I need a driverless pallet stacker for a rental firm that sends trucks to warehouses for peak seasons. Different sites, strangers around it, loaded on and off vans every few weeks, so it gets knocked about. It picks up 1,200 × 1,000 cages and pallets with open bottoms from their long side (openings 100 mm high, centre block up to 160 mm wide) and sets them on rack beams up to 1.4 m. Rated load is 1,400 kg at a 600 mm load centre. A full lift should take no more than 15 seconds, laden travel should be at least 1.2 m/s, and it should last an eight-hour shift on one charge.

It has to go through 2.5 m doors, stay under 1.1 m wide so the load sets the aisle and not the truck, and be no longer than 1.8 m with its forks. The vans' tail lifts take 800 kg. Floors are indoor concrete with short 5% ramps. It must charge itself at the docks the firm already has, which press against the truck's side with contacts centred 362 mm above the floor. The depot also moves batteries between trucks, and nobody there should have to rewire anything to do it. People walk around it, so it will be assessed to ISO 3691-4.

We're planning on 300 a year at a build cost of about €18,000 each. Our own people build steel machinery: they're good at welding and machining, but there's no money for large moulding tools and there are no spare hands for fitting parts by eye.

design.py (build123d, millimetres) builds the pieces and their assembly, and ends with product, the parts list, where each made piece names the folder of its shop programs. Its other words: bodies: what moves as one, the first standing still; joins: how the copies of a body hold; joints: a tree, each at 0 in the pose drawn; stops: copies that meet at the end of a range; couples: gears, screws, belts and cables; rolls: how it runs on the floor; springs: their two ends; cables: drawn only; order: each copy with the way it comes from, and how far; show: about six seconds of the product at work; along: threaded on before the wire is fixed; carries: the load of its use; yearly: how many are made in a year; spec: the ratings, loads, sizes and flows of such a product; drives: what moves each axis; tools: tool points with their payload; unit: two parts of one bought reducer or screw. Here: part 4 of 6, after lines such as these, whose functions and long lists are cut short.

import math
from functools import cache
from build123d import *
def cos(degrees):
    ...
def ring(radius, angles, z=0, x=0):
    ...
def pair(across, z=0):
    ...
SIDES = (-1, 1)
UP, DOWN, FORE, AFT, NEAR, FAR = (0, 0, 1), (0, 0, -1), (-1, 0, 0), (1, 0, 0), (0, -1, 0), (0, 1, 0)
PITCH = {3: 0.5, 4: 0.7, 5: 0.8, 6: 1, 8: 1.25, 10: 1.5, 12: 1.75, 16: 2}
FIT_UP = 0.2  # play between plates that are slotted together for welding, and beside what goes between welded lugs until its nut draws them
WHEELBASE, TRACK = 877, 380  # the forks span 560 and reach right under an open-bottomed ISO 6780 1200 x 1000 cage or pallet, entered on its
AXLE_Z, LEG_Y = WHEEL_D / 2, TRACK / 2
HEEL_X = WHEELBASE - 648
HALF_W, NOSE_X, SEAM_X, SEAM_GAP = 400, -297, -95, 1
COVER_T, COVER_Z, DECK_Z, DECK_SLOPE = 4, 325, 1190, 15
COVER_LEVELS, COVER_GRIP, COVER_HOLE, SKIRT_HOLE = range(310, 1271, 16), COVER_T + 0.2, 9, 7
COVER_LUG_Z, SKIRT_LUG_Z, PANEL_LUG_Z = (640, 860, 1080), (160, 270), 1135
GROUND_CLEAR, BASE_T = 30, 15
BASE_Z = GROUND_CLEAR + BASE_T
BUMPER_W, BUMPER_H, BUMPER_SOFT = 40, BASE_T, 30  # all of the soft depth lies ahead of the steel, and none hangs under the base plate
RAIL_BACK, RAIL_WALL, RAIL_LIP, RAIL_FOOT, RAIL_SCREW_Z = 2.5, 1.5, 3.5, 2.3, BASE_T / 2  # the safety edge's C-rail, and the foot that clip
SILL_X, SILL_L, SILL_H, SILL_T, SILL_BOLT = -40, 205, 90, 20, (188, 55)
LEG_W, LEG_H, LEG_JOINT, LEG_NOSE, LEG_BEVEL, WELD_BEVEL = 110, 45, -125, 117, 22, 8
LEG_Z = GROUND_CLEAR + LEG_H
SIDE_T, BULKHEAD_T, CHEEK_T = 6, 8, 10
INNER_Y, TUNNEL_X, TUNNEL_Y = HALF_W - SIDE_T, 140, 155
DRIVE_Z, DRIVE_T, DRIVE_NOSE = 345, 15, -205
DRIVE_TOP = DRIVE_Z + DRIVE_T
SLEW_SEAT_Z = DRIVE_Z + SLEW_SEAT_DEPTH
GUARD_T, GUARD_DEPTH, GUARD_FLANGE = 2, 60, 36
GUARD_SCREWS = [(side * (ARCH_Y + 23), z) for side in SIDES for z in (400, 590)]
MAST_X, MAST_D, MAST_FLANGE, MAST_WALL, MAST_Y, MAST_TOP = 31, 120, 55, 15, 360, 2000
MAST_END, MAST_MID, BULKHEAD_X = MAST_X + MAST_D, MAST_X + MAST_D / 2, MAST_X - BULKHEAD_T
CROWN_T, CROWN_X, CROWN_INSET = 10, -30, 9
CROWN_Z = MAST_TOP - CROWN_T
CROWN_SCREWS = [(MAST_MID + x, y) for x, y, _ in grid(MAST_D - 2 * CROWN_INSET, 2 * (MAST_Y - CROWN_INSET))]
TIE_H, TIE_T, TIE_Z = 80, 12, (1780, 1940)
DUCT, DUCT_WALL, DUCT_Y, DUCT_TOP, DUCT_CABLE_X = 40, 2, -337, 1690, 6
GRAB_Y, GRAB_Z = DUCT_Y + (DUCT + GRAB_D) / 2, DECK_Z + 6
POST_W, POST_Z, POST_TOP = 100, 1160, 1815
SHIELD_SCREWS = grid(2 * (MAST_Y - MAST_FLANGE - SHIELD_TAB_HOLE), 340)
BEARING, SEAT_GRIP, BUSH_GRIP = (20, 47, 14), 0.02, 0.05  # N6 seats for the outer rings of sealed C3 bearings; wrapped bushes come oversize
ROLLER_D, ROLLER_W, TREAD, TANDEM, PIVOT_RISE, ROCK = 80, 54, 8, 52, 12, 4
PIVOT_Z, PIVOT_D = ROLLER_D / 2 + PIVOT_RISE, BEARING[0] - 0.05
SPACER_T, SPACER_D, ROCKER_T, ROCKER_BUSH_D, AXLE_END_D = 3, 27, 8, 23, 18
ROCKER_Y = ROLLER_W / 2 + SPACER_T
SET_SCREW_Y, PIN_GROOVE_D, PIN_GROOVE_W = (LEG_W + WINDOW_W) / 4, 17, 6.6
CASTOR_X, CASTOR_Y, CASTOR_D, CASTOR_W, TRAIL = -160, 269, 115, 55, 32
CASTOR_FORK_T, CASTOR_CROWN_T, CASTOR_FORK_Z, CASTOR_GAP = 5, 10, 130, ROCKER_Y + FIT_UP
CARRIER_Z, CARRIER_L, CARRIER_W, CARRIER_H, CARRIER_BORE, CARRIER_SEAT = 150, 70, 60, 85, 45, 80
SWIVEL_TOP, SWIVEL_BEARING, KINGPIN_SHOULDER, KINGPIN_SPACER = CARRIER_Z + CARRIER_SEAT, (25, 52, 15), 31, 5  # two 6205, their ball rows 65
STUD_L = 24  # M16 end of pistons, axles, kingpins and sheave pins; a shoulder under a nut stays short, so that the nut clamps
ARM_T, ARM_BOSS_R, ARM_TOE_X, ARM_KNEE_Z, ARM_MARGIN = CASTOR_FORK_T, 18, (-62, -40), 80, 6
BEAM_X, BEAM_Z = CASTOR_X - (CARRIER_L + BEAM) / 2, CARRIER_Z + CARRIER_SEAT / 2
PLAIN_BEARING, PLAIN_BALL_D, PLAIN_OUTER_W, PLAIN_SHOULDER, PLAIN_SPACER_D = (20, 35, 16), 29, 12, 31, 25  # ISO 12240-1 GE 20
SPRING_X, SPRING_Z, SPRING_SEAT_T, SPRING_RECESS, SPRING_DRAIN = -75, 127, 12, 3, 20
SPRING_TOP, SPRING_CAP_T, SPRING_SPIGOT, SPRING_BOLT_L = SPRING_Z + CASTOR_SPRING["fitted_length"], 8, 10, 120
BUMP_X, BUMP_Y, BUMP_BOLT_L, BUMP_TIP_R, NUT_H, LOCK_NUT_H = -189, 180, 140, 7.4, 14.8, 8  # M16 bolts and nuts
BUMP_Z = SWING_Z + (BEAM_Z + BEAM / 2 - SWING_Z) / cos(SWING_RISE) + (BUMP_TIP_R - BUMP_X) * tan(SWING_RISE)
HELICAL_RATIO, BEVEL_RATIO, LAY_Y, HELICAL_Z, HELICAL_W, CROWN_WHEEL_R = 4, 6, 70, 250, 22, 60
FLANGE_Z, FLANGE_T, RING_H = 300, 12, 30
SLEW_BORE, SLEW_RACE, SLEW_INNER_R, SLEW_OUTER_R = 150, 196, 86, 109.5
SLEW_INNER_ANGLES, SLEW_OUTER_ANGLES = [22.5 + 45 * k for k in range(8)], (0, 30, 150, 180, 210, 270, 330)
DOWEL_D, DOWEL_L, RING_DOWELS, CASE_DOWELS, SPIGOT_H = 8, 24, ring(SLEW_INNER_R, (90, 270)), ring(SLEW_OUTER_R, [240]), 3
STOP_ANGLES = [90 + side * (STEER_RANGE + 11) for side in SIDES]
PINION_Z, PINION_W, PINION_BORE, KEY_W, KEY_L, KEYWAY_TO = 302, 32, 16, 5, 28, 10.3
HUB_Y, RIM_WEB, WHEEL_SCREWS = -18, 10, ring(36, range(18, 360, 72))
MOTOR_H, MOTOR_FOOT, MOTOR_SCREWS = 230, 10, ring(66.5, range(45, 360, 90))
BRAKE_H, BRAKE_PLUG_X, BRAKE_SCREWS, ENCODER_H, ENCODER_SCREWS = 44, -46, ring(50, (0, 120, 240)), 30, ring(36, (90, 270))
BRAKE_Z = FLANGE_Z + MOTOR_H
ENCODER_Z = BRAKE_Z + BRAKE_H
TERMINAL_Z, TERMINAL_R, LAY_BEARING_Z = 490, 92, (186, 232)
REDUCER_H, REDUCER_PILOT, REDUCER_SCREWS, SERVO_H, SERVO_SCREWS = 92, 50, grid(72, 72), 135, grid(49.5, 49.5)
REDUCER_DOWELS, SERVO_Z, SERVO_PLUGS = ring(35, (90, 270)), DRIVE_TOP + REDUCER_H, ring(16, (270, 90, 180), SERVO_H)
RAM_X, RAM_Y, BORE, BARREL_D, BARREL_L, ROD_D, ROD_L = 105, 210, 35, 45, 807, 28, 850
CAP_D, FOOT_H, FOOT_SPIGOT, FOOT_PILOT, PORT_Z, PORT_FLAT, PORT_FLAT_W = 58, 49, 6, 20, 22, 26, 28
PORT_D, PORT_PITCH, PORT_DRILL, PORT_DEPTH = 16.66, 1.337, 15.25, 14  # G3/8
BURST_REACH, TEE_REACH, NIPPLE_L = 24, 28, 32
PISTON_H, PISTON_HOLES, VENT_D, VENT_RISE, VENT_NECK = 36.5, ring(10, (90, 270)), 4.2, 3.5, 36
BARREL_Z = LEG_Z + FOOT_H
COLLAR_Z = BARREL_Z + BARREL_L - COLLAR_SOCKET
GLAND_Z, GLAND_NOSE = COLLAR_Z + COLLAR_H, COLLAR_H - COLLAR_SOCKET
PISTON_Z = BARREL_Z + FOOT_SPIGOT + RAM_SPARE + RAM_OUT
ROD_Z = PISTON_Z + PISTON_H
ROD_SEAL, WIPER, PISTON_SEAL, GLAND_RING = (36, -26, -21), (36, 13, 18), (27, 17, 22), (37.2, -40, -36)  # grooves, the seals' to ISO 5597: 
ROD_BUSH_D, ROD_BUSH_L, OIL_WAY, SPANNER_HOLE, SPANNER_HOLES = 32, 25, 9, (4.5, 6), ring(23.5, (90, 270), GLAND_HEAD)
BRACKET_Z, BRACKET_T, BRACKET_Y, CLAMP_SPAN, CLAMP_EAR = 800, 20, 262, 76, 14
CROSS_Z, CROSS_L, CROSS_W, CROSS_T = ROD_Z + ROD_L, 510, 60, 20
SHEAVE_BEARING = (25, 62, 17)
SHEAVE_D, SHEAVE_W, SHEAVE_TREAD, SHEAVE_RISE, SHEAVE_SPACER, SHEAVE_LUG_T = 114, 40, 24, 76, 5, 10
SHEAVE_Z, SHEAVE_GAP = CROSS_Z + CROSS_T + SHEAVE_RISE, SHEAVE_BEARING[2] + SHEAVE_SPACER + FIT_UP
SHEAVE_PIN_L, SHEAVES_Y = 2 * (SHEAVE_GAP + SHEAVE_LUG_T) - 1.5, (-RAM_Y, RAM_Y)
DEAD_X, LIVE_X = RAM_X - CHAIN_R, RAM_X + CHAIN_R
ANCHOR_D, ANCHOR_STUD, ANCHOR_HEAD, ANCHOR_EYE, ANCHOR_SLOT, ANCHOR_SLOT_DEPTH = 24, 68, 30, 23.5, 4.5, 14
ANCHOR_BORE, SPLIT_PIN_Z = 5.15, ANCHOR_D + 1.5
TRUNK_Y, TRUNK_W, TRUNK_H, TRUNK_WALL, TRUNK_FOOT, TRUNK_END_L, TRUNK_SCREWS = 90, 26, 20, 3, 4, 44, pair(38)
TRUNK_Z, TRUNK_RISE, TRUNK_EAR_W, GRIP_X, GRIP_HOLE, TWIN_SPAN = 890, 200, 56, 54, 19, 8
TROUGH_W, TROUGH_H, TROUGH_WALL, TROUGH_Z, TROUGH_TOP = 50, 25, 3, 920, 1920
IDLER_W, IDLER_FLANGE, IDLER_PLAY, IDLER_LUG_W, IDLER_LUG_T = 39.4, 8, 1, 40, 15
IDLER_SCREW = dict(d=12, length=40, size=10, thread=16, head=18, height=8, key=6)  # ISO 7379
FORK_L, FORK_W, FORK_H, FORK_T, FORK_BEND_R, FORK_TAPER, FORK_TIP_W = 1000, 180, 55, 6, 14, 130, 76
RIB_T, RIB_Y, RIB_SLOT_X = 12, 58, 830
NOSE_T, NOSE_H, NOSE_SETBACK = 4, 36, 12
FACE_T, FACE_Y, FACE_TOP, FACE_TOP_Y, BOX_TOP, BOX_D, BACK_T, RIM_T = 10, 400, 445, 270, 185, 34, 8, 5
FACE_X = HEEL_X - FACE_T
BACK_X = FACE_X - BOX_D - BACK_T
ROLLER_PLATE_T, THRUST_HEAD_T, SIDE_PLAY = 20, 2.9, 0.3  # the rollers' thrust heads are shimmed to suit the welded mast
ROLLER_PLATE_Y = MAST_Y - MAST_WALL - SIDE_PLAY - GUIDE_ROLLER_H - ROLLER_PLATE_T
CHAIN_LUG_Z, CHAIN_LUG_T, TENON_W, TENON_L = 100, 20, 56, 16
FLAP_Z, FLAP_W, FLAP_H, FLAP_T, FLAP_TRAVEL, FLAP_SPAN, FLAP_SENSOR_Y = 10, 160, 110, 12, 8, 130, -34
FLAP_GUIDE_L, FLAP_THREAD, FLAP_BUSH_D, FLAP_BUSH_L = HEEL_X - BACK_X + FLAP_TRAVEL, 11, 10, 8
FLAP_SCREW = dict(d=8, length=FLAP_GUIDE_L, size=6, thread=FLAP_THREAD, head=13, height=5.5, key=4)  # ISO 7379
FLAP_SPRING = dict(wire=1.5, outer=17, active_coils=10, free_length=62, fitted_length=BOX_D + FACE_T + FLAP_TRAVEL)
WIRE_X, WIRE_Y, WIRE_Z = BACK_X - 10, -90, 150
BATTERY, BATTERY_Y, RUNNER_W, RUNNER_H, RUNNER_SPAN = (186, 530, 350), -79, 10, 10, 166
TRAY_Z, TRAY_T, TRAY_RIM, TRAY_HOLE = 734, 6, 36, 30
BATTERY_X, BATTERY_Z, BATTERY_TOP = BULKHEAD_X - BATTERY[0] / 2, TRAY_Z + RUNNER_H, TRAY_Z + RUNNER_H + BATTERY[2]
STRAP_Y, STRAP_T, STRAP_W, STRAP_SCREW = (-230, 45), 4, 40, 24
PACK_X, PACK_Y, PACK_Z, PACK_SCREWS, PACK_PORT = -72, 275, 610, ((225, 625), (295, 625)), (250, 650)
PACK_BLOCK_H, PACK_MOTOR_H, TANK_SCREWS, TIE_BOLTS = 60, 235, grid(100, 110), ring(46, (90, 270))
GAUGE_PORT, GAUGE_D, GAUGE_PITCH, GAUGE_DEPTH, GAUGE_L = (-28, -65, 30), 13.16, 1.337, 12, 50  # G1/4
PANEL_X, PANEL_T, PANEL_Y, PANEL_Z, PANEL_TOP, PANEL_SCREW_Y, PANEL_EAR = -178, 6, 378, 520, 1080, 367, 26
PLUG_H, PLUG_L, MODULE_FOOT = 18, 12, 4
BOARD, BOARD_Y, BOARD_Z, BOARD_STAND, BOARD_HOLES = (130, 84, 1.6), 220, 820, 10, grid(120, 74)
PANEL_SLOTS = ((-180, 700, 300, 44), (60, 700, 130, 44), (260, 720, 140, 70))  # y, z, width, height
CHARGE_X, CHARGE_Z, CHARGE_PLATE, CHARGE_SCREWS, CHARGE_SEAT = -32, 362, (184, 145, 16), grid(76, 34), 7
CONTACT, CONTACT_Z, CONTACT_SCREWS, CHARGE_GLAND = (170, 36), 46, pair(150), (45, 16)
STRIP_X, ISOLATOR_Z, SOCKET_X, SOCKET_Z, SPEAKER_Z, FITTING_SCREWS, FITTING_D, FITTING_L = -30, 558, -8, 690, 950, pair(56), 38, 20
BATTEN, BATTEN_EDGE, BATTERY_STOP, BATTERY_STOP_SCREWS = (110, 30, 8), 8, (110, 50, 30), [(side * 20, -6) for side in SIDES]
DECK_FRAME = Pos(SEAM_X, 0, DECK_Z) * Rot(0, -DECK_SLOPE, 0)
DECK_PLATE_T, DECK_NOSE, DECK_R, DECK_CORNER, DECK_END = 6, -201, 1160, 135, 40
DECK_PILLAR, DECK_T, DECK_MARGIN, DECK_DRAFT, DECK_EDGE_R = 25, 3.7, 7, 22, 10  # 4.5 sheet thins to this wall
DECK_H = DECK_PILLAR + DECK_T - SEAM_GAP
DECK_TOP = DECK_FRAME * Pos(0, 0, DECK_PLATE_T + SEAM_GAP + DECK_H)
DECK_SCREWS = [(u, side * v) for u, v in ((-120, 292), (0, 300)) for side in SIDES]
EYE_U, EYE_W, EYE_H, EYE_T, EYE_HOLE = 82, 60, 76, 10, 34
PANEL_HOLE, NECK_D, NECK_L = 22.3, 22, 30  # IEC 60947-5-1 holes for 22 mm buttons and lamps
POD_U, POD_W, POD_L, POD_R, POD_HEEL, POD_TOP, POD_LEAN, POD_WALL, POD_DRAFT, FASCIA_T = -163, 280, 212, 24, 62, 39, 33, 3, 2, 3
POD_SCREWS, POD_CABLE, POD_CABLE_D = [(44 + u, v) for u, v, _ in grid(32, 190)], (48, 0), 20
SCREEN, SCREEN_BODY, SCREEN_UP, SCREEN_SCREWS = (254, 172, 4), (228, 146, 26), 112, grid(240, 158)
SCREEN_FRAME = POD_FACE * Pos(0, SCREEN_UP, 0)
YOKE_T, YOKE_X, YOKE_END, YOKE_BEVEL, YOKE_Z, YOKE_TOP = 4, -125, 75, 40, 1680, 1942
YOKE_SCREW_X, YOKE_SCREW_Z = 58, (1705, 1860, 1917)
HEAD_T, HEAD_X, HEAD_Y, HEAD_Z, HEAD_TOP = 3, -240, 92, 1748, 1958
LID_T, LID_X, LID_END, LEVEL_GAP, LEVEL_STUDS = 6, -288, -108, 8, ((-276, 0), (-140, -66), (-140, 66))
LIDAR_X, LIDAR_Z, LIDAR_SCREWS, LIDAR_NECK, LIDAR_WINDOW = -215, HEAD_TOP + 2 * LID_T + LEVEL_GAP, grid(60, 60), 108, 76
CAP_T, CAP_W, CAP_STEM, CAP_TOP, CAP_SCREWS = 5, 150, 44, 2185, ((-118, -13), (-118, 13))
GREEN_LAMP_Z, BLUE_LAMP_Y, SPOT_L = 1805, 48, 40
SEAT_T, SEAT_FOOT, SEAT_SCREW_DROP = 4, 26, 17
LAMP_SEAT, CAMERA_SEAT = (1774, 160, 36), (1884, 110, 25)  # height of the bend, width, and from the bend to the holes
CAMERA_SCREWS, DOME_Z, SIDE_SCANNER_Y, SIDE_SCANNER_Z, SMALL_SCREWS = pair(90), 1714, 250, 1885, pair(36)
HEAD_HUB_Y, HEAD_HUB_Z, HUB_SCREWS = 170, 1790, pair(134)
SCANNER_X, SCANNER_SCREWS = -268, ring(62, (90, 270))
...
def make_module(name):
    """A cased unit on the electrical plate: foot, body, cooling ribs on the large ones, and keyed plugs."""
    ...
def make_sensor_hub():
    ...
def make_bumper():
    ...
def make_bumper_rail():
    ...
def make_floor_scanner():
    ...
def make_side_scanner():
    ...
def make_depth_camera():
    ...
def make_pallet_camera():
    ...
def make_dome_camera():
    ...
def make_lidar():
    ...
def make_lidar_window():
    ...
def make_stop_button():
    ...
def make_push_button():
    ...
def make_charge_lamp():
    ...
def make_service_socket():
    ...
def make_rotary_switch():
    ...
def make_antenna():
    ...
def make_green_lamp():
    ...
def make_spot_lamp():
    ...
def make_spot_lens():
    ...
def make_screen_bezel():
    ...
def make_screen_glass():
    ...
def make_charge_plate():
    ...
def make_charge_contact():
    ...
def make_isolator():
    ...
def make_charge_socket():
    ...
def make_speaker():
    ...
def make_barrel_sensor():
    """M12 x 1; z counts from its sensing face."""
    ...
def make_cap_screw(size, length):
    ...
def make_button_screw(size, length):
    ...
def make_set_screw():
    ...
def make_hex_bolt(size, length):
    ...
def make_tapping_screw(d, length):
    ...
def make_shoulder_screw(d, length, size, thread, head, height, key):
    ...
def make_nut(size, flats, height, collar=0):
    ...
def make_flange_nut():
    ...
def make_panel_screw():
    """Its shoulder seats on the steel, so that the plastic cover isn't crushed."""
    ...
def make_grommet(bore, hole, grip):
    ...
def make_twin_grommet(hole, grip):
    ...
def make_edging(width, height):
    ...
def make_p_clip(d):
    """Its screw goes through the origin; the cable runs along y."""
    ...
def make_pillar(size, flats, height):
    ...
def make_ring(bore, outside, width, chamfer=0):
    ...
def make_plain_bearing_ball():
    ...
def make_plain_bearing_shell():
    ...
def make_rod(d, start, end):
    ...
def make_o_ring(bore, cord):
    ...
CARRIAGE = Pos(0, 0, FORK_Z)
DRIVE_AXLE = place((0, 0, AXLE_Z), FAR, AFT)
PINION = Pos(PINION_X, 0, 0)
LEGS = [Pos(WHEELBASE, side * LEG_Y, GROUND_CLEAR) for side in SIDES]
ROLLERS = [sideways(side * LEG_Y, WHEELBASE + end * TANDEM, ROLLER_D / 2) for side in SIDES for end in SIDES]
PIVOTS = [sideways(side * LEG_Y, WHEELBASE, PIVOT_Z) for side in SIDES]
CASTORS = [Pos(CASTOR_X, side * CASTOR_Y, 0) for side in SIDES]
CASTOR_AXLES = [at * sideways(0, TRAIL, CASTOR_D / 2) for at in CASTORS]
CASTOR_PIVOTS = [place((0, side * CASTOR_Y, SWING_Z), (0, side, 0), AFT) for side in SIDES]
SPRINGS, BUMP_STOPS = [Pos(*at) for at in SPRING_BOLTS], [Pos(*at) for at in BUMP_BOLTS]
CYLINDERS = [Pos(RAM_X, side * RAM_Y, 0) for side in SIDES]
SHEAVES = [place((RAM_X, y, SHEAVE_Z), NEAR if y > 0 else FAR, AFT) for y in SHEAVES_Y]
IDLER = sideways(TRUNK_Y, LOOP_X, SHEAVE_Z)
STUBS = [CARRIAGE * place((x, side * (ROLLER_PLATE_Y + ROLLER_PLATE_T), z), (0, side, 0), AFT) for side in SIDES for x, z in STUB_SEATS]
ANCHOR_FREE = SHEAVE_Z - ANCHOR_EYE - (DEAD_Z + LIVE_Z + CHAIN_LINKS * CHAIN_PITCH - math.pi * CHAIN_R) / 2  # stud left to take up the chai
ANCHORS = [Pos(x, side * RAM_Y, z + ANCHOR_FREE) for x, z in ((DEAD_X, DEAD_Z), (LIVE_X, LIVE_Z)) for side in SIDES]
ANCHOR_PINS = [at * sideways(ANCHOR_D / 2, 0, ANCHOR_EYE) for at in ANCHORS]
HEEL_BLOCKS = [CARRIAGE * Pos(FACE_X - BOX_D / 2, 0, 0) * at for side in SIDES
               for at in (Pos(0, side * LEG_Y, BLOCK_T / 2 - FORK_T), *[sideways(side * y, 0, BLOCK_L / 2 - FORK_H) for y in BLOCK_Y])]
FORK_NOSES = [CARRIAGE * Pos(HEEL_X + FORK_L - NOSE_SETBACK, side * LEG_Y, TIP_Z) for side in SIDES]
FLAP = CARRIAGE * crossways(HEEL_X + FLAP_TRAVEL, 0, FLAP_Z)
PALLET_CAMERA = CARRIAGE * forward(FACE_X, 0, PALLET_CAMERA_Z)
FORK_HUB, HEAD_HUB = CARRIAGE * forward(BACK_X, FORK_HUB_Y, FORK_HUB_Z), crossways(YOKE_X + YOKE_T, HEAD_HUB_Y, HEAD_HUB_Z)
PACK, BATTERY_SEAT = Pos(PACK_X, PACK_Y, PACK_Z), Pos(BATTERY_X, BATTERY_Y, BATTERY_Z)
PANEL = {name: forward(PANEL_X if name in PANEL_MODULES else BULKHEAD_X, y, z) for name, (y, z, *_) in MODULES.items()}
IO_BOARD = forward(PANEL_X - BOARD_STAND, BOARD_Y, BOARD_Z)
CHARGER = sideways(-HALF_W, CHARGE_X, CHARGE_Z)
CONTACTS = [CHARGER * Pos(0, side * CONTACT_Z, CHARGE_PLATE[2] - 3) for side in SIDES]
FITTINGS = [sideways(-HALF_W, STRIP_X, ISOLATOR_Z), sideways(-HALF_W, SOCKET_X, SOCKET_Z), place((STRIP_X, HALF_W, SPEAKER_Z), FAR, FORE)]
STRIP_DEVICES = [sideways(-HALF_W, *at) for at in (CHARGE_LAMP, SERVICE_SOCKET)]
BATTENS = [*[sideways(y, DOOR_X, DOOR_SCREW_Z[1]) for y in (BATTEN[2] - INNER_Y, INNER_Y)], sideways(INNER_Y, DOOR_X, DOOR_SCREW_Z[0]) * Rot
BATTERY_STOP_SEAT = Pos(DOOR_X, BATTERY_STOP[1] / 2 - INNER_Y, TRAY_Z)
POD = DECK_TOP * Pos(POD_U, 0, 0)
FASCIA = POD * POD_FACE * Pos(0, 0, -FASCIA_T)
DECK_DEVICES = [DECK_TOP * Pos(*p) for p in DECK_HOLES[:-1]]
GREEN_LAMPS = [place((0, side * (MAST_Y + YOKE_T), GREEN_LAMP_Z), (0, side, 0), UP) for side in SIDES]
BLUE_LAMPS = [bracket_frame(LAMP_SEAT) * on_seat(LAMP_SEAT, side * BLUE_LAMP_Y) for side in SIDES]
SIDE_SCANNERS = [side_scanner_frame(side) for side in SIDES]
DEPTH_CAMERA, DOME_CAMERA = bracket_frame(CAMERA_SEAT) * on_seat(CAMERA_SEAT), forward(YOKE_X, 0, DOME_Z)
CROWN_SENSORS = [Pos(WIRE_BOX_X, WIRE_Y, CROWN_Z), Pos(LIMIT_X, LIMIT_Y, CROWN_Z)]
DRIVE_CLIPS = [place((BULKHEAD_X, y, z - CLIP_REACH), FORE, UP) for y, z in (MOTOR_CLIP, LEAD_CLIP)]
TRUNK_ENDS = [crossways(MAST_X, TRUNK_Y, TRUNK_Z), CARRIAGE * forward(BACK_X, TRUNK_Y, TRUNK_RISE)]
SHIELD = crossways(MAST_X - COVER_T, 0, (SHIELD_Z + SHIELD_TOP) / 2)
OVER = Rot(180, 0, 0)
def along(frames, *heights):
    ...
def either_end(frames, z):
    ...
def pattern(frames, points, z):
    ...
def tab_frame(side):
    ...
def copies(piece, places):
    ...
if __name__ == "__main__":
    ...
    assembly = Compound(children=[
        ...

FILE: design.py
        *copies(make_roller_housing(), LEGS),  # Roller housing
        *copies(make_tunnel_cheek(), [sideways(CHEEK_T - TUNNEL_Y + FIT_UP), sideways(TUNNEL_Y - FIT_UP)]),  # Tunnel cheek
        crossways(TUNNEL_X) * make_tunnel_back(),  # Tunnel back-1
        Pos(0, 0, DRIVE_Z) * make_drive_plate(),  # Drive plate-1
        crossways(BULKHEAD_X) * make_bulkhead(),  # Bulkhead-1
        *copies(make_leg_gusset(), [sideways(side * (LEG_Y + LEG_W / 2 + FIT_UP + CHEEK_T / 2) + CHEEK_T / 2) for side in SIDES]),  # Leg gusset
        sideways(-INNER_Y) * make_near_side_plate(),  # Near side plate-1
        sideways(HALF_W) * make_far_side_plate(),  # Far side plate-1
        *copies(make_door_lintel(), [sideways(-INNER_Y), sideways(HALF_W)]),  # Door lintel
        *copies(make_door_batten(), BATTENS),  # Door batten
        sideways(-INNER_Y) * make_battery_door(),  # Battery door-1
        sideways(HALF_W) * make_pump_door(),  # Pump door-1
        *copies(make_button_screw(6, 16), [place((x, side * HALF_W, z), (0, side, 0)) for side in SIDES for x, z in DOOR_SCREWS]),  # Door screw
        *copies(make_sill(), [sideways(y, SILL_X, BASE_Z) for y in (-HALF_W, HALF_W + SILL_T)]),  # Sill
        *copies(make_upright(), [Pos(MAST_MID, side * MAST_Y, BASE_Z) * Rot(0, 0, 90 + side * 90) for side in SIDES]),  # Upright
        *copies(make_mast_shoe(), [sideways(y, MAST_MID, BASE_Z) for y in (-MAST_Y, MAST_Y + SIDE_T)]),  # Mast shoe
        *copies(make_mast_tie(), [Pos(MAST_X - TIE_T / 2, 0, z) for z in TIE_Z]),  # Mast tie
        Pos(MAST_X - DUCT / 2, DUCT_Y, deck_height(MAST_X - DUCT / 2) + DECK_PLATE_T / cos(DECK_SLOPE)) * make_cable_duct(),  # Cable duct-1
        Pos(0, GRAB_Y, 0) * make_grab_rail(),  # Grab rail-1
        Pos(MAST_X, TRUNK_Y, TROUGH_Z) * Rot(0, 0, -90) * make_energy_chain_trough(),  # Energy chain trough-1
        Pos(MAST_X + DUCT / 2, 0, POST_Z) * make_sensor_post(),  # Sensor post-1
        Pos(0, 0, BRACKET_Z) * make_anchor_bracket(),  # Anchor bracket-1
        Pos(BULKHEAD_X, BATTERY_Y, TRAY_Z) * make_battery_tray(),  # Battery tray-1
        *copies(make_cover_lug(), [Pos(0, 0, z) * turn for turn in (OVER, Pos()) for z in (*SKIRT_LUG_Z, *COVER_LUG_Z, PANEL_LUG_Z)]),  # Cover lug
        *copies(make_cover_tab(), [tab_frame(side) for side in SIDES]),  # Cover tab
        DECK_FRAME * make_deck_plate(),  # Deck plate-1
        *copies(make_lifting_eye(), [DECK_FRAME * sideways(y, EYE_U, DECK_PLATE_T) for y in (EYE_T - INNER_Y, INNER_Y)]),  # Lifting eye
        *copies(make_guard_tab(), [SHIELD * Pos(y, z, COVER_T) * Rot(0, 0, 180 * (y > 0)) for y, z, _ in SHIELD_SCREWS]),  # Guard tab
        SHIELD * make_mast_guard(),  # Mast guard-1
        *copies(make_panel_screw(), [at * OVER for at in pattern([SHIELD], SHIELD_SCREWS, COVER_T - COVER_GRIP)]),  # Mast guard screw
        Pos(0, 0, CROWN_Z) * make_mast_crown(),  # Mast crown-1
        *copies(make_button_screw(8, 25), [Pos(x, y, MAST_TOP) for x, y in CROWN_SCREWS]),  # Crown screw
        *copies(make_button_screw(8, 12), [place((MAST_MID, side * MAST_Y, GREASE_Z), (0, side, 0)) for side in SIDES]),  # Grease screw
        *copies(make_hex_bolt(12, 20), [place((SILL_X + SILL_BOLT[0], side * (HALF_W + SILL_T), BASE_Z + SILL_BOLT[1]), (0, side, 0)) for side in SIDES]),  # Lashing bolt
        *copies(make_buffer(), pattern([Pos(0, 0, BASE_Z), Pos(0, 0, CROWN_Z) * OVER], BUFFERS, 0)),  # Buffer
        crossways(BULKHEAD_X, *BULKHEAD_HOLES[0]) * make_twin_grommet(CABLE_HOLE_D, BULKHEAD_T),  # Trunk grommet-1
        crossways(BULKHEAD_X, *BULKHEAD_HOLES[1]) * make_twin_grommet(CABLE_HOLE_D, BULKHEAD_T),  # Twin grommet-1
        Pos(GRIP_X, TRUNK_Y, BRACKET_Z) * Rot(0, 0, 90) * make_twin_grommet(GRIP_HOLE, BRACKET_T),  # Cable grip-1
        Pos(*SHELF_HOLE, DRIVE_Z) * make_grommet(24, CABLE_HOLE_D, DRIVE_T),  # Shelf grommet-1
        *copies(make_grommet(16, LEAD_HOLE_D, LID_T), [DECK_FRAME * Pos(*DUCT_HOLE), Pos(LIDAR_X, 0, HEAD_TOP)]),  # Lead grommet
        *copies(make_grommet(6, LEAD_HOLE_D, HOOD_T), [crossways(HOOD_BACK, y, BASE_Z + z) for y, z in HOOD_HOLES]),  # Hood grommet
        DRIVE_CLIPS[0] * make_p_clip(MOTOR_CLIP_D),  # Motor cable clip-1
        DRIVE_CLIPS[1] * make_p_clip(LEAD_CLIP_D),  # Lead clip-1
        *copies(make_button_screw(5, 10), along(DRIVE_CLIPS, 2 * CLIP_T)),  # Clip screw
        *copies(make_rocker(), [at * Pos(0, -PIVOT_RISE, 0) for at in along(PIVOTS, ROCKER_Y, -ROCKER_Y - ROCKER_T)]),  # Rocker
        *copies(make_ring(BEARING[0], ROCKER_BUSH_D + BUSH_GRIP, ROCKER_T), along(PIVOTS, ROCKER_Y, -ROCKER_Y - ROCKER_T)),  # Rocker bush
        *copies(make_rocker_pin(), PIVOTS),  # Rocker pin
        *copies(make_set_screw(), [Pos(WHEELBASE, side * LEG_Y + SET_SCREW_Y, PIVOT_Z + PIN_GROOVE_D / 2 + 12) for side in SIDES]),  # Rocker set screw
        *copies(make_roller_axle(), ROLLERS),  # Roller axle
        *copies(make_roller_core(), ROLLERS),  # Roller core
        *copies(make_roller_tyre(), ROLLERS),  # Roller tyre
        *copies(make_ring(BEARING[0], 28.6, BEARING[2]), either_end(ROLLERS, ROLLER_W / 2 - BEARING[2])),  # Roller bearing inner ring
        *copies(make_ring(29.2, *BEARING[1:]), either_end(ROLLERS, ROLLER_W / 2 - BEARING[2])),  # Roller bearing outer ring
        *copies(make_distance_tube(), along(ROLLERS + CASTOR_AXLES, BEARING[2] - ROLLER_W / 2)),  # Distance tube
        *copies(make_bearing_spacer(), either_end(ROLLERS + CASTOR_AXLES, ROLLER_W / 2)),  # Bearing spacer
        *copies(make_castor_core(), CASTOR_AXLES),  # Castor core
        *copies(make_castor_tyre(), CASTOR_AXLES),  # Castor tyre
        *copies(make_ring(BEARING[0], 28.6, BEARING[2]), either_end(CASTOR_AXLES, ROLLER_W / 2 - BEARING[2])),  # Castor bearing inner ring
        *copies(make_ring(29.2, *BEARING[1:]), either_end(CASTOR_AXLES, ROLLER_W / 2 - BEARING[2])),  # Castor bearing outer ring
        *copies(make_castor_crown(), along(CASTORS, CASTOR_FORK_Z - CASTOR_CROWN_T)),  # Castor crown
        *copies(make_castor_cheek(), [at * sideways(y) for at in CASTORS for y in (-CASTOR_GAP, CASTOR_GAP + CASTOR_FORK_T)]),  # Castor cheek
        *copies(make_kingpin(), along(CASTORS, CASTOR_FORK_Z)),  # Kingpin
        *copies(make_castor_axle(), along(CASTOR_AXLES + CASTOR_PIVOTS, -CASTOR_GAP - CASTOR_FORK_T)),  # Castor axle
        *copies(make_ring(SWIVEL_BEARING[0], 33.6, SWIVEL_BEARING[2]), along(CASTORS, SWIVEL_TOP - SWIVEL_BEARING[2], CARRIER_Z)),  # Swivel bearing inner ring
        *copies(make_ring(34.2, *SWIVEL_BEARING[1:]), along(CASTORS, SWIVEL_TOP - SWIVEL_BEARING[2], CARRIER_Z)),  # Swivel bearing outer ring
        *copies(make_kingpin_tube(), along(CASTORS, CARRIER_Z + SWIVEL_BEARING[2])),  # Kingpin tube
        *copies(make_kingpin_spacer(), along(CASTORS, SWIVEL_TOP)),  # Kingpin spacer
        *copies(make_castor_carrier(), along(CASTORS, CARRIER_Z)),  # Castor carrier
        *copies(make_castor_arm(), [sideways(side * CASTOR_Y + y) for side in SIDES for y in (-CASTOR_GAP, CASTOR_GAP + ARM_T)]),  # Castor arm
        sideways(0, BEAM_X, BEAM_Z) * make_castor_beam(),  # Castor beam-1
        *copies(make_pivot_block(), CASTOR_PIVOTS),  # Pivot block
        *copies(make_plain_bearing_ball(), CASTOR_PIVOTS),  # Pivot bearing inner ring
        *copies(make_plain_bearing_shell(), CASTOR_PIVOTS),  # Pivot bearing outer ring
        *copies(make_pivot_spacer(), either_end(CASTOR_PIVOTS, PLAIN_BEARING[2] / 2)),  # Pivot spacer
        *copies(make_cap_screw(10, 25), [crossways(MAST_X, y, z) for y, z in PIVOT_SCREWS]),  # Pivot block screw
        *copies(make_spring_seat(), along(SPRINGS, SPRING_Z)),  # Spring seat
        *copies(make_castor_spring(), along(SPRINGS, SPRING_Z)),  # Castor spring
        *copies(make_spring_cap(), along(SPRINGS, SPRING_TOP)),  # Spring cap
        *copies(make_nut(16, 24, NUT_H), along(SPRINGS, SPRING_TOP + SPRING_CAP_T)),  # Preload nut
        *copies(make_nut(16, 24, LOCK_NUT_H), along(SPRINGS, SPRING_TOP + SPRING_CAP_T + NUT_H)),  # Preload lock nut
        *copies(make_hex_bolt(16, SPRING_BOLT_L), along(SPRINGS, DRIVE_TOP)),  # Preload bolt
        *copies(make_hex_bolt(16, BUMP_BOLT_L), along(BUMP_STOPS, BUMP_Z + BUMP_BOLT_L)),  # Bump bolt
        *copies(make_nut(16, 24, LOCK_NUT_H), along(BUMP_STOPS, DRIVE_TOP)),  # Bump lock nut
        *copies(make_flange_nut(), along(CASTOR_AXLES + CASTOR_PIVOTS, CASTOR_GAP + CASTOR_FORK_T) + along(SHEAVES, SHEAVE_GAP + SHEAVE_LUG_T)),  # Axle nut
        *copies(make_flange_nut(), along(CASTORS, SWIVEL_TOP + KINGPIN_SPACER)),  # Kingpin nut
        Pos(0, 0, 0) * make_gear_case(),  # Gear case-1
        DRIVE_AXLE * make_wheel_shaft(),  # Wheel shaft-1
        DRIVE_AXLE * Pos(0, 0, -5.5) * make_ring(40, 62, 7),  # Wheel shaft seal-1
        DRIVE_AXLE * Pos(0, 0, 3) * make_ring(35.04, 62, 18, 1),  # Outer taper bearing-1
        DRIVE_AXLE * Pos(0, 0, 90) * make_ring(25.04, 47, 15, 1),  # Inner taper bearing-1
        Pos(0, LAY_Y, 0) * make_lay_shaft(),  # Lay shaft-1
        *copies(make_ring(17.04, 40, 12, 0.6), [Pos(0, LAY_Y, z) for z in LAY_BEARING_Z]),  # Lay shaft bearing
        Pos(0, 0, HELICAL_Z) * make_input_pinion(),  # Input pinion-1
        Pos(0, 0, FLANGE_Z) * make_motor_housing(),  # Drive motor housing-1
        Pos(0, 0, FLANGE_Z + MOTOR_H / 2) * make_motor_stator(),  # Drive motor stator-1
        Pos(0, 0, FLANGE_Z) * make_motor_rotor(),  # Drive motor rotor-1
        *copies(make_ring(20.04, *BEARING[1:], 0.6), [Pos(0, 0, FLANGE_Z + 4), Pos(0, 0, BRAKE_Z - 18)]),  # Rotor bearing
        Pos(0, 0, TERMINAL_Z) * make_terminal_box(),  # Terminal box-1
        *copies(make_cap_screw(4, 35), [forward(-TERMINAL_R, y, TERMINAL_Z) for y, _, _ in SMALL_SCREWS]),  # Terminal screw
        *copies(make_cap_screw(6, 20), pattern([Pos(0, 0, FLANGE_Z)], MOTOR_SCREWS, MOTOR_FOOT)),  # Motor screw
        Pos(0, 0, BRAKE_Z) * make_brake_body(),  # Brake body-1
        Pos(0, 0, BRAKE_Z + 6) * make_driven_disc(84, 15, 8),  # Brake disc-1
        *copies(make_cap_screw(6, 55), pattern([Pos(0, 0, BRAKE_Z)], BRAKE_SCREWS, BRAKE_H)),  # Brake screw
        Pos(0, 0, ENCODER_Z) * make_drive_encoder(),  # Drive encoder-1
        Pos(0, 0, ENCODER_Z + 10) * make_driven_disc(44, 15, 8),  # Code disc-1
        *copies(make_cap_screw(4, 12), pattern([Pos(0, 0, ENCODER_Z)], ENCODER_SCREWS, MODULE_FOOT)),  # Encoder screw
        DRIVE_AXLE * make_drive_rim(),  # Drive rim-1
        DRIVE_AXLE * make_drive_tyre(),  # Drive tyre-1
        *copies(make_cap_screw(10, 20), [at * OVER for at in pattern([DRIVE_AXLE], WHEEL_SCREWS, HUB_Y - RIM_WEB)]),  # Wheel screw
        Pos(0, 0, FLANGE_Z) * make_slewing_gear_ring(),  # Slewing gear ring-1
        Pos(0, 0, FLANGE_Z) * make_slewing_inner_ring(),  # Slewing inner ring-1
        *copies(make_rod(DOWEL_D, 0, DOWEL_L), pattern([Pos(0, 0, SLEW_SEAT_Z)], RING_DOWELS, -DOWEL_L / 2)),  # Ring dowel
        *copies(make_rod(DOWEL_D, 0, DOWEL_L), pattern([Pos(0, 0, FLANGE_Z)], CASE_DOWELS, -DOWEL_L / 2)),  # Gear case dowel
        *copies(make_cap_screw(8, 25), [Pos(p) * OVER for p in ring(SLEW_OUTER_R, SLEW_OUTER_ANGLES, FLANGE_Z - FLANGE_T)]),  # Gear case screw
        *copies(make_cap_screw(10, 35), [Pos(p) for p in ring(SLEW_INNER_R, SLEW_INNER_ANGLES, DRIVE_TOP)]),  # Slewing ring screw
        Pos(0, SLEW_OUTER_R, FLANGE_Z + RING_H) * make_cap_screw(10, 12),  # Steering dog screw-1
        *copies(make_cap_screw(10, 12), [Pos(p) * OVER for p in ring(SLEW_OUTER_R, STOP_ANGLES, DRIVE_Z)]),  # Steering stop screw
        Pos(0, SLEW_OUTER_R, DRIVE_Z - 3) * OVER * make_barrel_sensor(),  # Zero switch-1
        Pos(0, SLEW_OUTER_R, DRIVE_TOP) * make_nut(12, 18, 6),  # Zero switch nut-1
        PINION * Pos(0, 0, DRIVE_TOP) * make_steering_gearbox(),  # Steering gearbox-1
        *copies(make_rod(DOWEL_D, 0, DOWEL_L), pattern([PINION], REDUCER_DOWELS, DRIVE_TOP - DOWEL_L / 2)),  # Gearbox dowel
        PINION * Pos(0, 0, PINION_Z + PINION_W / 2) * make_steering_shaft(),  # Steering shaft-1
        PINION * Pos(0, 0, SERVO_Z - 36) * make_driven_disc(16.8, 10, 26),  # Steering sun-1
        PINION * Pos(0, 0, PINION_Z) * make_steering_pinion(),  # Steering pinion-1
        PINION * Pos(0, 0, PINION_Z + PINION_W / 2) * make_key(),  # Pinion key-1
        PINION * Pos(0, 0, PINION_Z - 2) * make_ring(6.6, 22, 2),  # Pinion washer-1
        PINION * Pos(0, 0, PINION_Z - 2) * OVER * make_cap_screw(6, 16),  # Pinion screw-1
        *copies(make_cap_screw(6, 20), pattern([PINION], REDUCER_SCREWS, DRIVE_TOP + 10)),  # Steering gearbox screw
        PINION * Pos(0, 0, SERVO_Z) * make_servo_stator(),  # Steering motor stator-1
        PINION * Pos(0, 0, SERVO_Z) * make_servo_rotor(),  # Steering motor rotor-1
        *copies(make_cap_screw(4, 16), pattern([PINION], SERVO_SCREWS, SERVO_Z + 8)),  # Servo screw
        *copies(make_cylinder_foot(), along(CYLINDERS, LEG_Z)),  # Cylinder foot
        *copies(make_cylinder_barrel(), along(CYLINDERS, BARREL_Z)),  # Cylinder barrel
        *copies(make_cylinder_collar(), along(CYLINDERS, COLLAR_Z)),  # Cylinder collar
        *copies(make_cylinder_gland(), along(CYLINDERS, GLAND_Z)),  # Cylinder gland
        *copies(make_o_ring(37, 3), along(CYLINDERS, GLAND_Z + sum(GLAND_RING[1:]) / 2)),  # Gland O-ring
        *copies(make_ring(ROD_D + 0.06, ROD_BUSH_D + BUSH_GRIP, ROD_BUSH_L), along(CYLINDERS, GLAND_Z - GLAND_NOSE)),  # Rod bush
        *copies(make_ring(ROD_D - 1, ROD_SEAL[0], 4.5, 0.6), along(CYLINDERS, GLAND_Z + ROD_SEAL[1] + 0.3)),  # Rod seal
        *copies(make_ring(ROD_D - 1, WIPER[0], 4.5, 0.8), along(CYLINDERS, GLAND_Z + WIPER[1] + 0.3)),  # Rod wiper
        *copies(make_piston(), along(CYLINDERS, PISTON_Z)),  # Piston
        *copies(make_ring(PISTON_SEAL[0], BORE + 1.2, 4.5, 0.8), along(CYLINDERS, PISTON_Z + PISTON_SEAL[1] + 0.3)),  # Piston seal
        *copies(make_piston_rod(), along(CYLINDERS, ROD_Z)),  # Piston rod
        *copies(make_port_fitting(BURST_REACH, [FAR]), [at * forward(-PORT_FLAT, 0, LEG_Z + PORT_Z) for at in CYLINDERS]),  # Burst valve
        *copies(make_breather(), [at * forward(-CAP_D / 2, 0, BARREL_Z + BARREL_L + VENT_RISE) for at in CYLINDERS]),  # Breather
        *copies(make_cylinder_clamp(), along(CYLINDERS, BRACKET_Z)),  # Cylinder clamp
        *copies(make_cap_screw(8, 30), [crossways(RAM_X + CLAMP_EAR, y, BRACKET_Z + BRACKET_T / 2) for y in CLAMP_SCREWS_Y]),  # Clamp screw
        Pos(RAM_X, 0, CROSS_Z) * make_crosshead(),  # Crosshead-1
        *copies(make_cap_screw(12, 40), along(CYLINDERS, CROSS_Z + CROSS_T)),  # Crosshead screw

        *copies(make_sheave_lug(), along([sideways(y, RAM_X, SHEAVE_Z) for y in SHEAVES_Y], SHEAVE_GAP, -SHEAVE_GAP - SHEAVE_LUG_T)),  # Sheave lug
        *copies(make_sheave(), SHEAVES),  # Sheave
        *copies(make_ring(SHEAVE_BEARING[0], 36.6, SHEAVE_BEARING[2]), along(SHEAVES, -SHEAVE_BEARING[2], 0)),  # Sheave bearing inner ring
        *copies(make_ring(37.2, *SHEAVE_BEARING[1:]), along(SHEAVES, -SHEAVE_BEARING[2], 0)),  # Sheave bearing outer ring
        *copies(make_sheave_spacer(), either_end(SHEAVES, SHEAVE_BEARING[2])),  # Sheave spacer
        *copies(make_sheave_pin(), along(SHEAVES, -SHEAVE_GAP - SHEAVE_LUG_T)),  # Sheave pin
        IDLER * Pos(0, 0, -IDLER_SCREW["length"] / 2 - IDLER_LUG_T) * make_idler_lug(),  # Idler lug-1
        IDLER * make_idler(),  # Idler-1
        IDLER * Pos(0, 0, IDLER_SCREW["length"] / 2) * make_shoulder_screw(**IDLER_SCREW),  # Idler screw-1
        *copies(make_chain_anchor(), ANCHORS),  # Chain anchor
        *copies(make_anchor_pin(), ANCHOR_PINS),  # Anchor pin
        *copies(make_split_pin(), along(ANCHOR_PINS, SPLIT_PIN_Z)),  # Split pin
        *copies(make_chain_end(), along(ANCHORS, ANCHOR_EYE)),  # Chain end
        *copies(make_nut(16, 24, LOCK_NUT_H), along(ANCHORS, -ANCHOR_FREE)),  # Anchor lock nut
        *copies(make_nut(16, 24, NUT_H, 4.8), [at * OVER for at in along(ANCHORS, -ANCHOR_FREE - BRACKET_T)]),  # Anchor nut
        CARRIAGE * crossways(FACE_X) * make_face_plate(),  # Face plate-1
        *copies(make_fork_rib(), [CARRIAGE * sideways(y + RIB_T / 2, HEEL_X) for y in RIBS_Y]),  # Fork rib
        *copies(make_fork_doubler(), [CARRIAGE * sideways(y + RIB_T / 2, HEEL_X, -FORK_H) for y in DOUBLERS_Y]),  # Fork doubler
        *copies(make_fork(), [CARRIAGE * Pos(HEEL_X, side * LEG_Y, 0) for side in SIDES]),  # Fork
        *copies(make_fork_nose(), FORK_NOSES),  # Fork nose
        *copies(make_heel_block(), HEEL_BLOCKS),  # Heel block
        *copies(make_fork_conduit(), [CARRIAGE * crossways(BACK_X, side * TIP_CABLE_Y, TIP_Z) for side in SIDES]),  # Fork conduit
        CARRIAGE * crossways(FACE_X - BOX_D) * make_carriage_rim(),  # Carriage rim-1
        CARRIAGE * crossways(BACK_X) * make_back_plate(),  # Back plate-1
        *copies(make_roller_plate(), [CARRIAGE * sideways(y) for y in (-ROLLER_PLATE_Y, ROLLER_PLATE_Y + ROLLER_PLATE_T)]),  # Roller plate
        *copies(make_chain_lug(), [CARRIAGE * Pos(LIVE_X, side * RAM_Y, CHAIN_LUG_Z) for side in SIDES]),  # Chain lug
        *copies(make_guide_roller_stub(), STUBS),  # Guide roller stub
        *copies(make_guide_roller(), STUBS),  # Guide roller
        *copies(make_thrust_head(), STUBS),  # Thrust head
        FLAP * make_load_flap(),  # Load flap-1
        *copies(make_ring(8.1, FLAP_BUSH_D + BUSH_GRIP, FLAP_BUSH_L), along(pattern([FLAP], pair(FLAP_SPAN), 0), -FLAP_TRAVEL - FLAP_BUSH_L - 1, -FLAP_GUIDE_L)),  # Flap bush
        *copies(make_shoulder_screw(**FLAP_SCREW), [at * OVER for at in pattern([FLAP], pair(FLAP_SPAN), -FLAP_GUIDE_L)]),  # Flap shoulder screw
        FLAP * Pos(0, 0, -FLAP_SPRING["fitted_length"]) * make_flap_spring(),  # Flap spring-1
        FLAP * Pos(0, 0, -FLAP_SPRING["fitted_length"]) * make_cap_screw(8, 8),  # Spring seat screw-1
        FLAP * Pos(FLAP_SENSOR_Y, 0, -FLAP_TRAVEL - 1) * make_barrel_sensor(),  # Load sensor-1
        CARRIAGE * forward(FACE_X, FLAP_SENSOR_Y, FLAP_Z) * make_nut(12, 18, 6),  # Load sensor nut-1
        *copies(make_barrel_sensor(), [at * crossways(8) for at in FORK_NOSES]),  # Tip sensor
        *copies(make_nut(12, 18, 6), [at * seat for seat in (crossways(0), forward(-NOSE_T)) for at in FORK_NOSES]),  # Tip sensor nut
        PALLET_CAMERA * make_pallet_camera(),  # Pallet camera-1
        *copies(make_sensor_hub(), [HEAD_HUB, FORK_HUB]),  # Sensor hub
        *copies(make_cap_screw(4, 10), pattern([PALLET_CAMERA], CAMERA_SCREWS, MODULE_FOOT) + pattern([FORK_HUB], HUB_SCREWS, MODULE_FOOT)),  # Carriage fitting screw
        *copies(make_energy_chain_end(), TRUNK_ENDS),  # Energy chain end
        *copies(make_cap_screw(4, 10), pattern(TRUNK_ENDS, TRUNK_SCREWS, TRUNK_FOOT)),  # Energy chain screw
        CARRIAGE * forward(BACK_X, WIRE_Y, WIRE_Z) * make_wire_eye(),  # Wire eye-1
        CROWN_SENSORS[0] * make_wire_encoder(),  # Height encoder-1
        CROWN_SENSORS[1] * make_limit_switch(),  # Top sensor-1
        *copies(make_button_screw(4, 16), pattern(CROWN_SENSORS, SMALL_SCREWS, CROWN_T)),  # Crown sensor screw
        PACK * make_pump_block(),  # Valve block-1
        PACK * place(GAUGE_PORT, NEAR) * make_pressure_sensor(),  # Pressure sensor-1
        PACK * make_oil_tank(),  # Oil tank-1
        *copies(make_cap_screw(6, 75), pattern([PACK], TANK_SCREWS, PACK_BLOCK_H)),  # Tank screw
        PACK * Pos(0, 0, PACK_BLOCK_H) * make_pump_motor(),  # Pump motor-1
        *copies(make_cap_screw(6, 250), pattern([PACK], TIE_BOLTS, PACK_BLOCK_H + PACK_MOTOR_H)),  # Motor tie bolt
        *copies(make_cap_screw(10, 25), [crossways(MAST_X, y, z) for y, z in PACK_SCREWS]),  # Pack screw
        crossways(BULKHEAD_X, *PACK_PORT) * make_port_fitting(TEE_REACH, [NEAR, FORE]),  # Hose tee-1
        BATTERY_SEAT * make_battery(),  # Battery-1
        *copies(make_battery_runner(), pattern([BATTERY_SEAT], pair(RUNNER_SPAN), 0)),  # Battery runner
        BATTERY_STOP_SEAT * make_battery_stop(),  # Battery stop-1
        *copies(make_cap_screw(6, 40), pattern([BATTERY_STOP_SEAT], BATTERY_STOP_SCREWS, BATTERY_STOP[2])),  # Battery screw
        *copies(make_battery_strap(), [Pos(BULKHEAD_X, y, BATTERY_TOP) for y in STRAP_Y]),  # Battery strap
        *copies(make_button_screw(8, 12), [forward(BULKHEAD_X - STRAP_T, y, BATTERY_TOP + STRAP_SCREW) for y in STRAP_Y]),  # Strap screw
        crossways(PANEL_X) * make_electrical_plate(),  # Electrical plate-1
        crossways(PANEL_X, *PANEL_SLOTS[0][:2]) * make_edging(*PANEL_SLOTS[0][2:]),  # Near slot edging-1
        crossways(PANEL_X, *PANEL_SLOTS[1][:2]) * make_edging(*PANEL_SLOTS[1][2:]),  # Middle slot edging-1
        crossways(PANEL_X, *PANEL_SLOTS[2][:2]) * make_edging(*PANEL_SLOTS[2][2:]),  # Far slot edging-1
        *copies(make_button_screw(6, 20), [forward(PANEL_X, y, z) for y, z in PANEL_SCREWS]),  # Plate screw
        PANEL["Traction controller"] * make_module("Traction controller"),  # Traction controller-1
        PANEL["Pump controller"] * make_module("Pump controller"),  # Pump controller-1
        PANEL["Main fuse"] * make_module("Main fuse"),  # Main fuse-1
        PANEL["Contactor"] * make_module("Contactor"),  # Contactor-1
        PANEL["Converter"] * make_module("Converter"),  # Converter-1
        PANEL["Steering drive"] * make_module("Steering drive"),  # Steering drive-1
        PANEL["Computer"] * make_module("Computer"),  # Computer-1
        PANEL["Safety controller"] * make_module("Safety controller"),  # Safety controller-1
        PANEL["Radio"] * make_module("Radio"),  # Radio-1
        PANEL["Inertial sensor"] * make_module("Inertial sensor"),  # Inertial sensor-1
        PANEL["Power relay"] * make_module("Power relay"),  # Power relay-1
        PANEL["Charge contactor"] * make_module("Charge contactor"),  # Charge contactor-1
        *copies(make_cap_screw(4, 10), [forward(BULKHEAD_X - MODULE_FOOT, y, z) for y, z in CONTACTOR_SCREWS]),  # Charge contactor screw
        *copies(make_cap_screw(4, 10), [forward(PANEL_X - MODULE_FOOT, y, z) for y, z in MODULE_SCREWS]),  # Module screw
        IO_BOARD * make_io_board(),  # IO board-1
        *copies(make_pillar(3, 5.5, BOARD_STAND), pattern([IO_BOARD], BOARD_HOLES, -BOARD_STAND)),  # Board pillar
        *copies(make_cap_screw(3, 6), pattern([IO_BOARD], BOARD_HOLES, BOARD[2])),  # Board screw
        Pos(0, 0, 0) * make_cover(),  # Cover-1
        Pos(0, 0, 0) * make_skirt(),  # Skirt-1
        *copies(make_kick_plate(), [Pos(0, 0, BASE_Z + (SILL_H + SEAM_GAP) / 2) * turn for turn in (OVER, Pos())]),  # Kick plate
        *copies(make_panel_screw(), [on_skin(*seat) for seat in COVER_SCREWS]),  # Cover screw
        *copies(make_button_screw(6, 12), [on_skin(*seat) for seat in SKIRT_SCREWS]),  # Skirt screw
        Pos(MAST_X, 0, DRIVE_TOP + SEAM_GAP) * make_motor_guard(),  # Motor guard-1
        *copies(make_button_screw(6, 10), [crossways(MAST_X + GUARD_T, y, z) for y, z in GUARD_SCREWS]),  # Guard screw
        Pos(0, 0, GROUND_CLEAR) * make_bumper(),  # Bumper-1
        Pos(0, 0, GROUND_CLEAR) * make_bumper_rail(),  # Bumper rail-1
        *copies(make_button_screw(4, 12), [Pos(0, 0, GROUND_CLEAR) * at for at in bumper_screws(BUMPER_W - RAIL_BACK)]),  # Bumper screw
        Pos(SCANNER_X, 0, BASE_Z) * make_floor_scanner(),  # Floor scanner-1
        *copies(make_cap_screw(5, 16), pattern([Pos(SCANNER_X, 0, BASE_Z)], SCANNER_SCREWS, 6)),  # Scanner screw
        Pos(0, 0, BASE_Z) * make_scanner_hood(),  # Scanner hood-1
        *copies(make_button_screw(6, 12), [Pos(x, y, BASE_Z + HOOD_T) for x, y in HOOD_SCREWS]),  # Hood screw
        CHARGER * make_charge_plate(),  # Charging plate-1
        *copies(make_charge_contact(), CONTACTS),  # Charging contact
        *copies(make_button_screw(4, 12), pattern(CONTACTS, CONTACT_SCREWS, 2.5)),  # Contact screw
        *copies(make_cap_screw(5, 12), pattern([CHARGER], CHARGE_SCREWS, CHARGE_SEAT)),  # Charging plate screw
        FITTINGS[0] * make_isolator(),  # Isolator-1
        FITTINGS[1] * make_charge_socket(),  # Charging socket-1
        FITTINGS[2] * make_speaker(),  # Speaker-1
        *copies(make_button_screw(4, 10), pattern(FITTINGS, FITTING_SCREWS, MODULE_FOOT)),  # Fitting screw
        STRIP_DEVICES[0] * make_charge_lamp(),  # Charge lamp-1
        STRIP_DEVICES[1] * make_service_socket(),  # Service socket-1
        *copies(make_nut(NECK_D, 26, 5), [at * OVER for at in along(STRIP_DEVICES, -SIDE_T)]),  # Strip nut
        DECK_TOP * Pos(0, 0, -DECK_H) * make_deck(),  # Deck-1
        *copies(make_pillar(5, 10, DECK_PILLAR), pattern([DECK_FRAME], DECK_SCREWS, DECK_PLATE_T)),  # Deck pillar
        *copies(make_button_screw(5, 12), pattern([DECK_TOP], DECK_SCREWS, 0)),  # Deck screw
        FASCIA * make_screen_pod(),  # Screen pod-1
        FASCIA * make_screen_fascia(),  # Screen fascia-1
        *copies(make_ring(4.3, 9, 0.8), pattern([POD], POD_SCREWS, POD_WALL) + pattern([POD], POD_SCREWS, -DECK_T - 0.8)),  # Pod washer
        *copies(make_button_screw(4, 16), [at * OVER for at in pattern([POD], POD_SCREWS, -DECK_T - 0.8)]),  # Pod screw
        *copies(make_nut(4, 7, 3.2, 1.8), pattern([POD], POD_SCREWS, POD_WALL + 0.8)),  # Pod nut
        POD * SCREEN_FRAME * make_screen_bezel(),  # Touch screen-1
        POD * SCREEN_FRAME * make_screen_glass(),  # Screen glass-1
        *copies(make_tapping_screw(2.9, 16), pattern([POD * SCREEN_FRAME], SCREEN_SCREWS, SCREEN[2])),  # Screen screw
        *copies(make_stop_button(), DECK_DEVICES[:2]),  # Stop button
        *copies(make_push_button(), DECK_DEVICES[2:4]),  # Push button
        *copies(make_antenna(), DECK_DEVICES[4:6]),  # Antenna
        *copies(make_rotary_switch(), DECK_DEVICES[6:]),  # Key switch
        *copies(make_nut(NECK_D, 26, 5), [at * OVER for at in along(DECK_DEVICES, -DECK_T)]),  # Deck nut
        Pos(0, 0, 0) * make_head_yoke(),  # Head yoke-1
        Pos(0, 0, 0) * make_head_box(),  # Head box-1
        Pos(0, 0, HEAD_TOP) * make_head_lid(),  # Head lid-1
        *copies(make_button_screw(8, 16), [place((YOKE_SCREW_X, side * (MAST_Y + YOKE_T), z), (0, side, 0)) for side in SIDES for z in YOKE_SCREW_Z]),  # Yoke screw
        *copies(make_rod(6, -30, 0), [Pos(x, y, HEAD_TOP + 30) for x, y in LEVEL_STUDS]),  # Levelling stud
        *copies(make_nut(6, 10, 5.2), [Pos(x, y, z) for z in (LIDAR_Z - LID_T - 5.2, LIDAR_Z) for x, y in LEVEL_STUDS]),  # Levelling nut
        Pos(0, 0, LIDAR_Z - LID_T) * make_levelling_plate(),  # Levelling plate-1
        Pos(LIDAR_X, 0, LIDAR_Z) * make_lidar(),  # Lidar-1
        Pos(LIDAR_X, 0, LIDAR_Z + LIDAR_NECK) * make_lidar_window(),  # Lidar window-1
        *copies(make_button_screw(5, 12), [at * OVER for at in pattern([Pos(LIDAR_X, 0, LIDAR_Z)], LIDAR_SCREWS, -LID_T)]),  # Lidar screw
        Pos(LIDAR_X, 0, LIDAR_Z) * make_lidar_cap(),  # Lidar cap-1
        *copies(make_cap_screw(4, 10), [Pos(x, y, LIDAR_Z + CAP_T) for x, y in CAP_SCREWS]),  # Lidar cap screw
        bracket_frame(LAMP_SEAT) * make_lamp_bracket(),  # Lamp bracket-1
        bracket_frame(CAMERA_SEAT) * make_camera_bracket(),  # Camera bracket-1
        *copies(make_cap_screw(4, 8), [crossways(HEAD_X + HEAD_T, y, z) for y, z in SEAT_SCREWS]),  # Bracket screw
        DEPTH_CAMERA * make_depth_camera(),  # Depth camera-1
        DOME_CAMERA * make_dome_camera(),  # Dome camera-1
        *copies(make_side_scanner(), SIDE_SCANNERS),  # Side scanner
        *copies(make_cap_screw(4, 12), [at * OVER for at in pattern([DEPTH_CAMERA], CAMERA_SCREWS, -SEAT_T) + pattern([DOME_CAMERA, *SIDE_SCANNERS], SMALL_SCREWS, -YOKE_T)]),  # Head sensor screw
        *copies(make_cap_screw(4, 8), pattern([HEAD_HUB], HUB_SCREWS, MODULE_FOOT)),  # Head hub screw
        *copies(make_spot_lamp(), BLUE_LAMPS),  # Spot lamp
        *copies(make_spot_lens(), along(BLUE_LAMPS, SPOT_L)),  # Spot lens
        *copies(make_green_lamp(), GREEN_LAMPS),  # Green lamp
        *copies(make_nut(NECK_D, 26, 5), [at * OVER for at in along(GREEN_LAMPS, -YOKE_T) + along(BLUE_LAMPS, -SEAT_T)]),  # Lamp nut
    ])


# ---------------------------------------------------------------- parts list

S355, S235, DC01, C45 = "structural steel S355", "mild steel S235", "steel DC01", "steel C45"
ALLOY, FREE_CUTTING, ALUMINIUM, ACETAL = "alloy steel 42CrMo4", "free-cutting steel 11SMnPb30", "aluminium 6061-T6", "acetal (POM)"
BLACK, DARK_GREY, MACHINE_GREY = "#17171b paint", "#2c2c33 paint", "#5c6268 paint"
STEEL, ZINC, BLACKENED, PLASTIC, RUBBER, POLYURETHANE = "steel", "zinc steel", "blackened steel", "#141418 plastic", "black rubber", "#6e3418 plastic"
GEARBOX = "helical-bevel wheel gearbox 24:1 in GL-5 oil, 1200 kg wheel load"
MOTOR = "AC traction motor 24 V 1250 W 3000 rpm with winding sensor"
BRAKE = "two-stage spring-applied electromagnetic brake 24 V 25 W, 5 + 7 N m"
ENCODER = "hollow-shaft safety encoder with two separate outputs, 1024 lines"
DRIVE_WHEEL = "polyurethane drive wheel 230 x 75 on an iron rim"
SLEWING_RING = "sealed four-point slewing ring bearing, 123 teeth of module 2"
PLANETARY = "planetary gearbox 35:1 with input clamp collar and 16 mm keyed shaft, 50 N m, 90 N m peak"
SERVO = "servo motor 24 V 400 W 1.27 N m with absolute safety encoder, two separate outputs"
BALL_BEARING = "ball bearing 6305-2RS 25 x 62 x 17"
COMBINED_ROLLER = "combined mast roller bearing 88.4 with a shimmed thrust head, on a 45 weld-in stub"
SPHERICAL_BEARING = "maintenance-free spherical plain bearing GE 20 C, 20 x 35 x 16"
POWER_PACK = "hydraulic power pack 24 V 3000 W, 3 mL gear pump, 200 bar, with check, relief and proportional lowering valves"
BATTERY_PACK = "slide-in LiFePO4 battery pack 24 V 180 Ah with BMS protection, thermistors, 400 A pole fuse, charge relay, 125 A charge fuse and dock output"
CHARGING_PLATE = "charging contact plate 150 A"
TOUCH_PANEL = "10.1 inch touch panel 24 V 8 W"
LIDAR = "navigation lidar 360 degrees 24 V 10 W"
SPOT_LAMP = "blue LED spot lamp 24 V 6 W"
INDUCTIVE = "inductive proximity sensor M12 x 1, flush, 4 mm range on all metals, 24 V 0.3 W"
PANEL_NUT, FLANGE_NUT = "panel nut M22 x 1", "flange lock nut DIN 6926 M16"
PANEL_SCREW, TWIN_GROMMET = "flanged panel screw M6 x 12 with an 8 mm shoulder", "slit cable grommet 2 x 7 for a 30 hole"


def numbered(name, count):
    return [f"{name} {k + 1}" for k in range(count)]


ROCKERS, LOAD_ROLLERS, GUIDE_ROLLERS, PULLEYS = numbered("rocker", 2), numbered("load roller", 4), numbered("guide roller", 4), numbered("sheave", 2)
SWING, CASTOR_FORKS, CASTOR_WHEELS = "castor frame", numbered("castor swivel", 2), numbered("castor wheel", 2)
CHAIN_ENDS = ["frame", "carriage"]


def made(folder, material=S355, finish=BLACK, **more):
    return {"folder": folder, "material": material, "finish": finish, **more}


def unit(name, grams, finish, threads=None, **more):
    return {"bought": name, "grams": grams, "finish": finish, **({"threads": threads} if threads else {}), **more}


def standard(name):
    return {"bought": name}


def male(d, start, end, pitch=None):
    return [{"male": True, "d": d, "pitch": pitch or PITCH[d], "from": [0, 0, start], "to": [0, 0, end]}]


def female(d, points, start, end, pitch=None):
    return [{"male": False, "d": d, "pitch": pitch or PITCH[d], "from": [p[0], p[1], start], "to": [p[0], p[1], end]} for p in points]


def stud(shoulder):
    return male(16, shoulder + 4, shoulder + STUD_L)


def shoulder_thread(length, size, thread, **_):
    return male(size, -length, -length - thread)


NECK = male(NECK_D, 0, -NECK_L, 1)
TERMINAL_THREADS = [{"male": False, "d": 4, "pitch": PITCH[4], "from": [26 - TERMINAL_R, y, TERMINAL_Z - FLANGE_Z], "to": [36 - TERMINAL_R, y, TERMINAL_Z - FLANGE_Z]}
                    for y, _, _ in SMALL_SCREWS]
PACK_THREADS = [{"male": False, "d": d, "pitch": pitch, "from": [BULKHEAD_X - PACK_X, y - PACK_Y, z - PACK_Z], "to": [BULKHEAD_X - PACK_X - depth, y - PACK_Y, z - PACK_Z]}
                for d, pitch, depth, seats in ((10, PITCH[10], 22, PACK_SCREWS), (PORT_D, PORT_PITCH, PORT_DEPTH, [PACK_PORT])) for y, z in seats]
PACK_THREADS += female(6, TIE_BOLTS, PACK_BLOCK_H, PACK_BLOCK_H - 18)
PACK_THREADS += [{"male": False, "d": GAUGE_D, "pitch": GAUGE_PITCH, "from": list(GAUGE_PORT), "to": list(Vector(GAUGE_PORT) + (0, GAUGE_DEPTH + 2))}]

PARTS = {  # count, the body or bodies that its copies belong to, and what it is
    # Chassis and mast
    "Base plate": (1, "frame", made("base_plate", S355, DARK_GREY)),
    "Leg": (2, "frame", made("leg")),
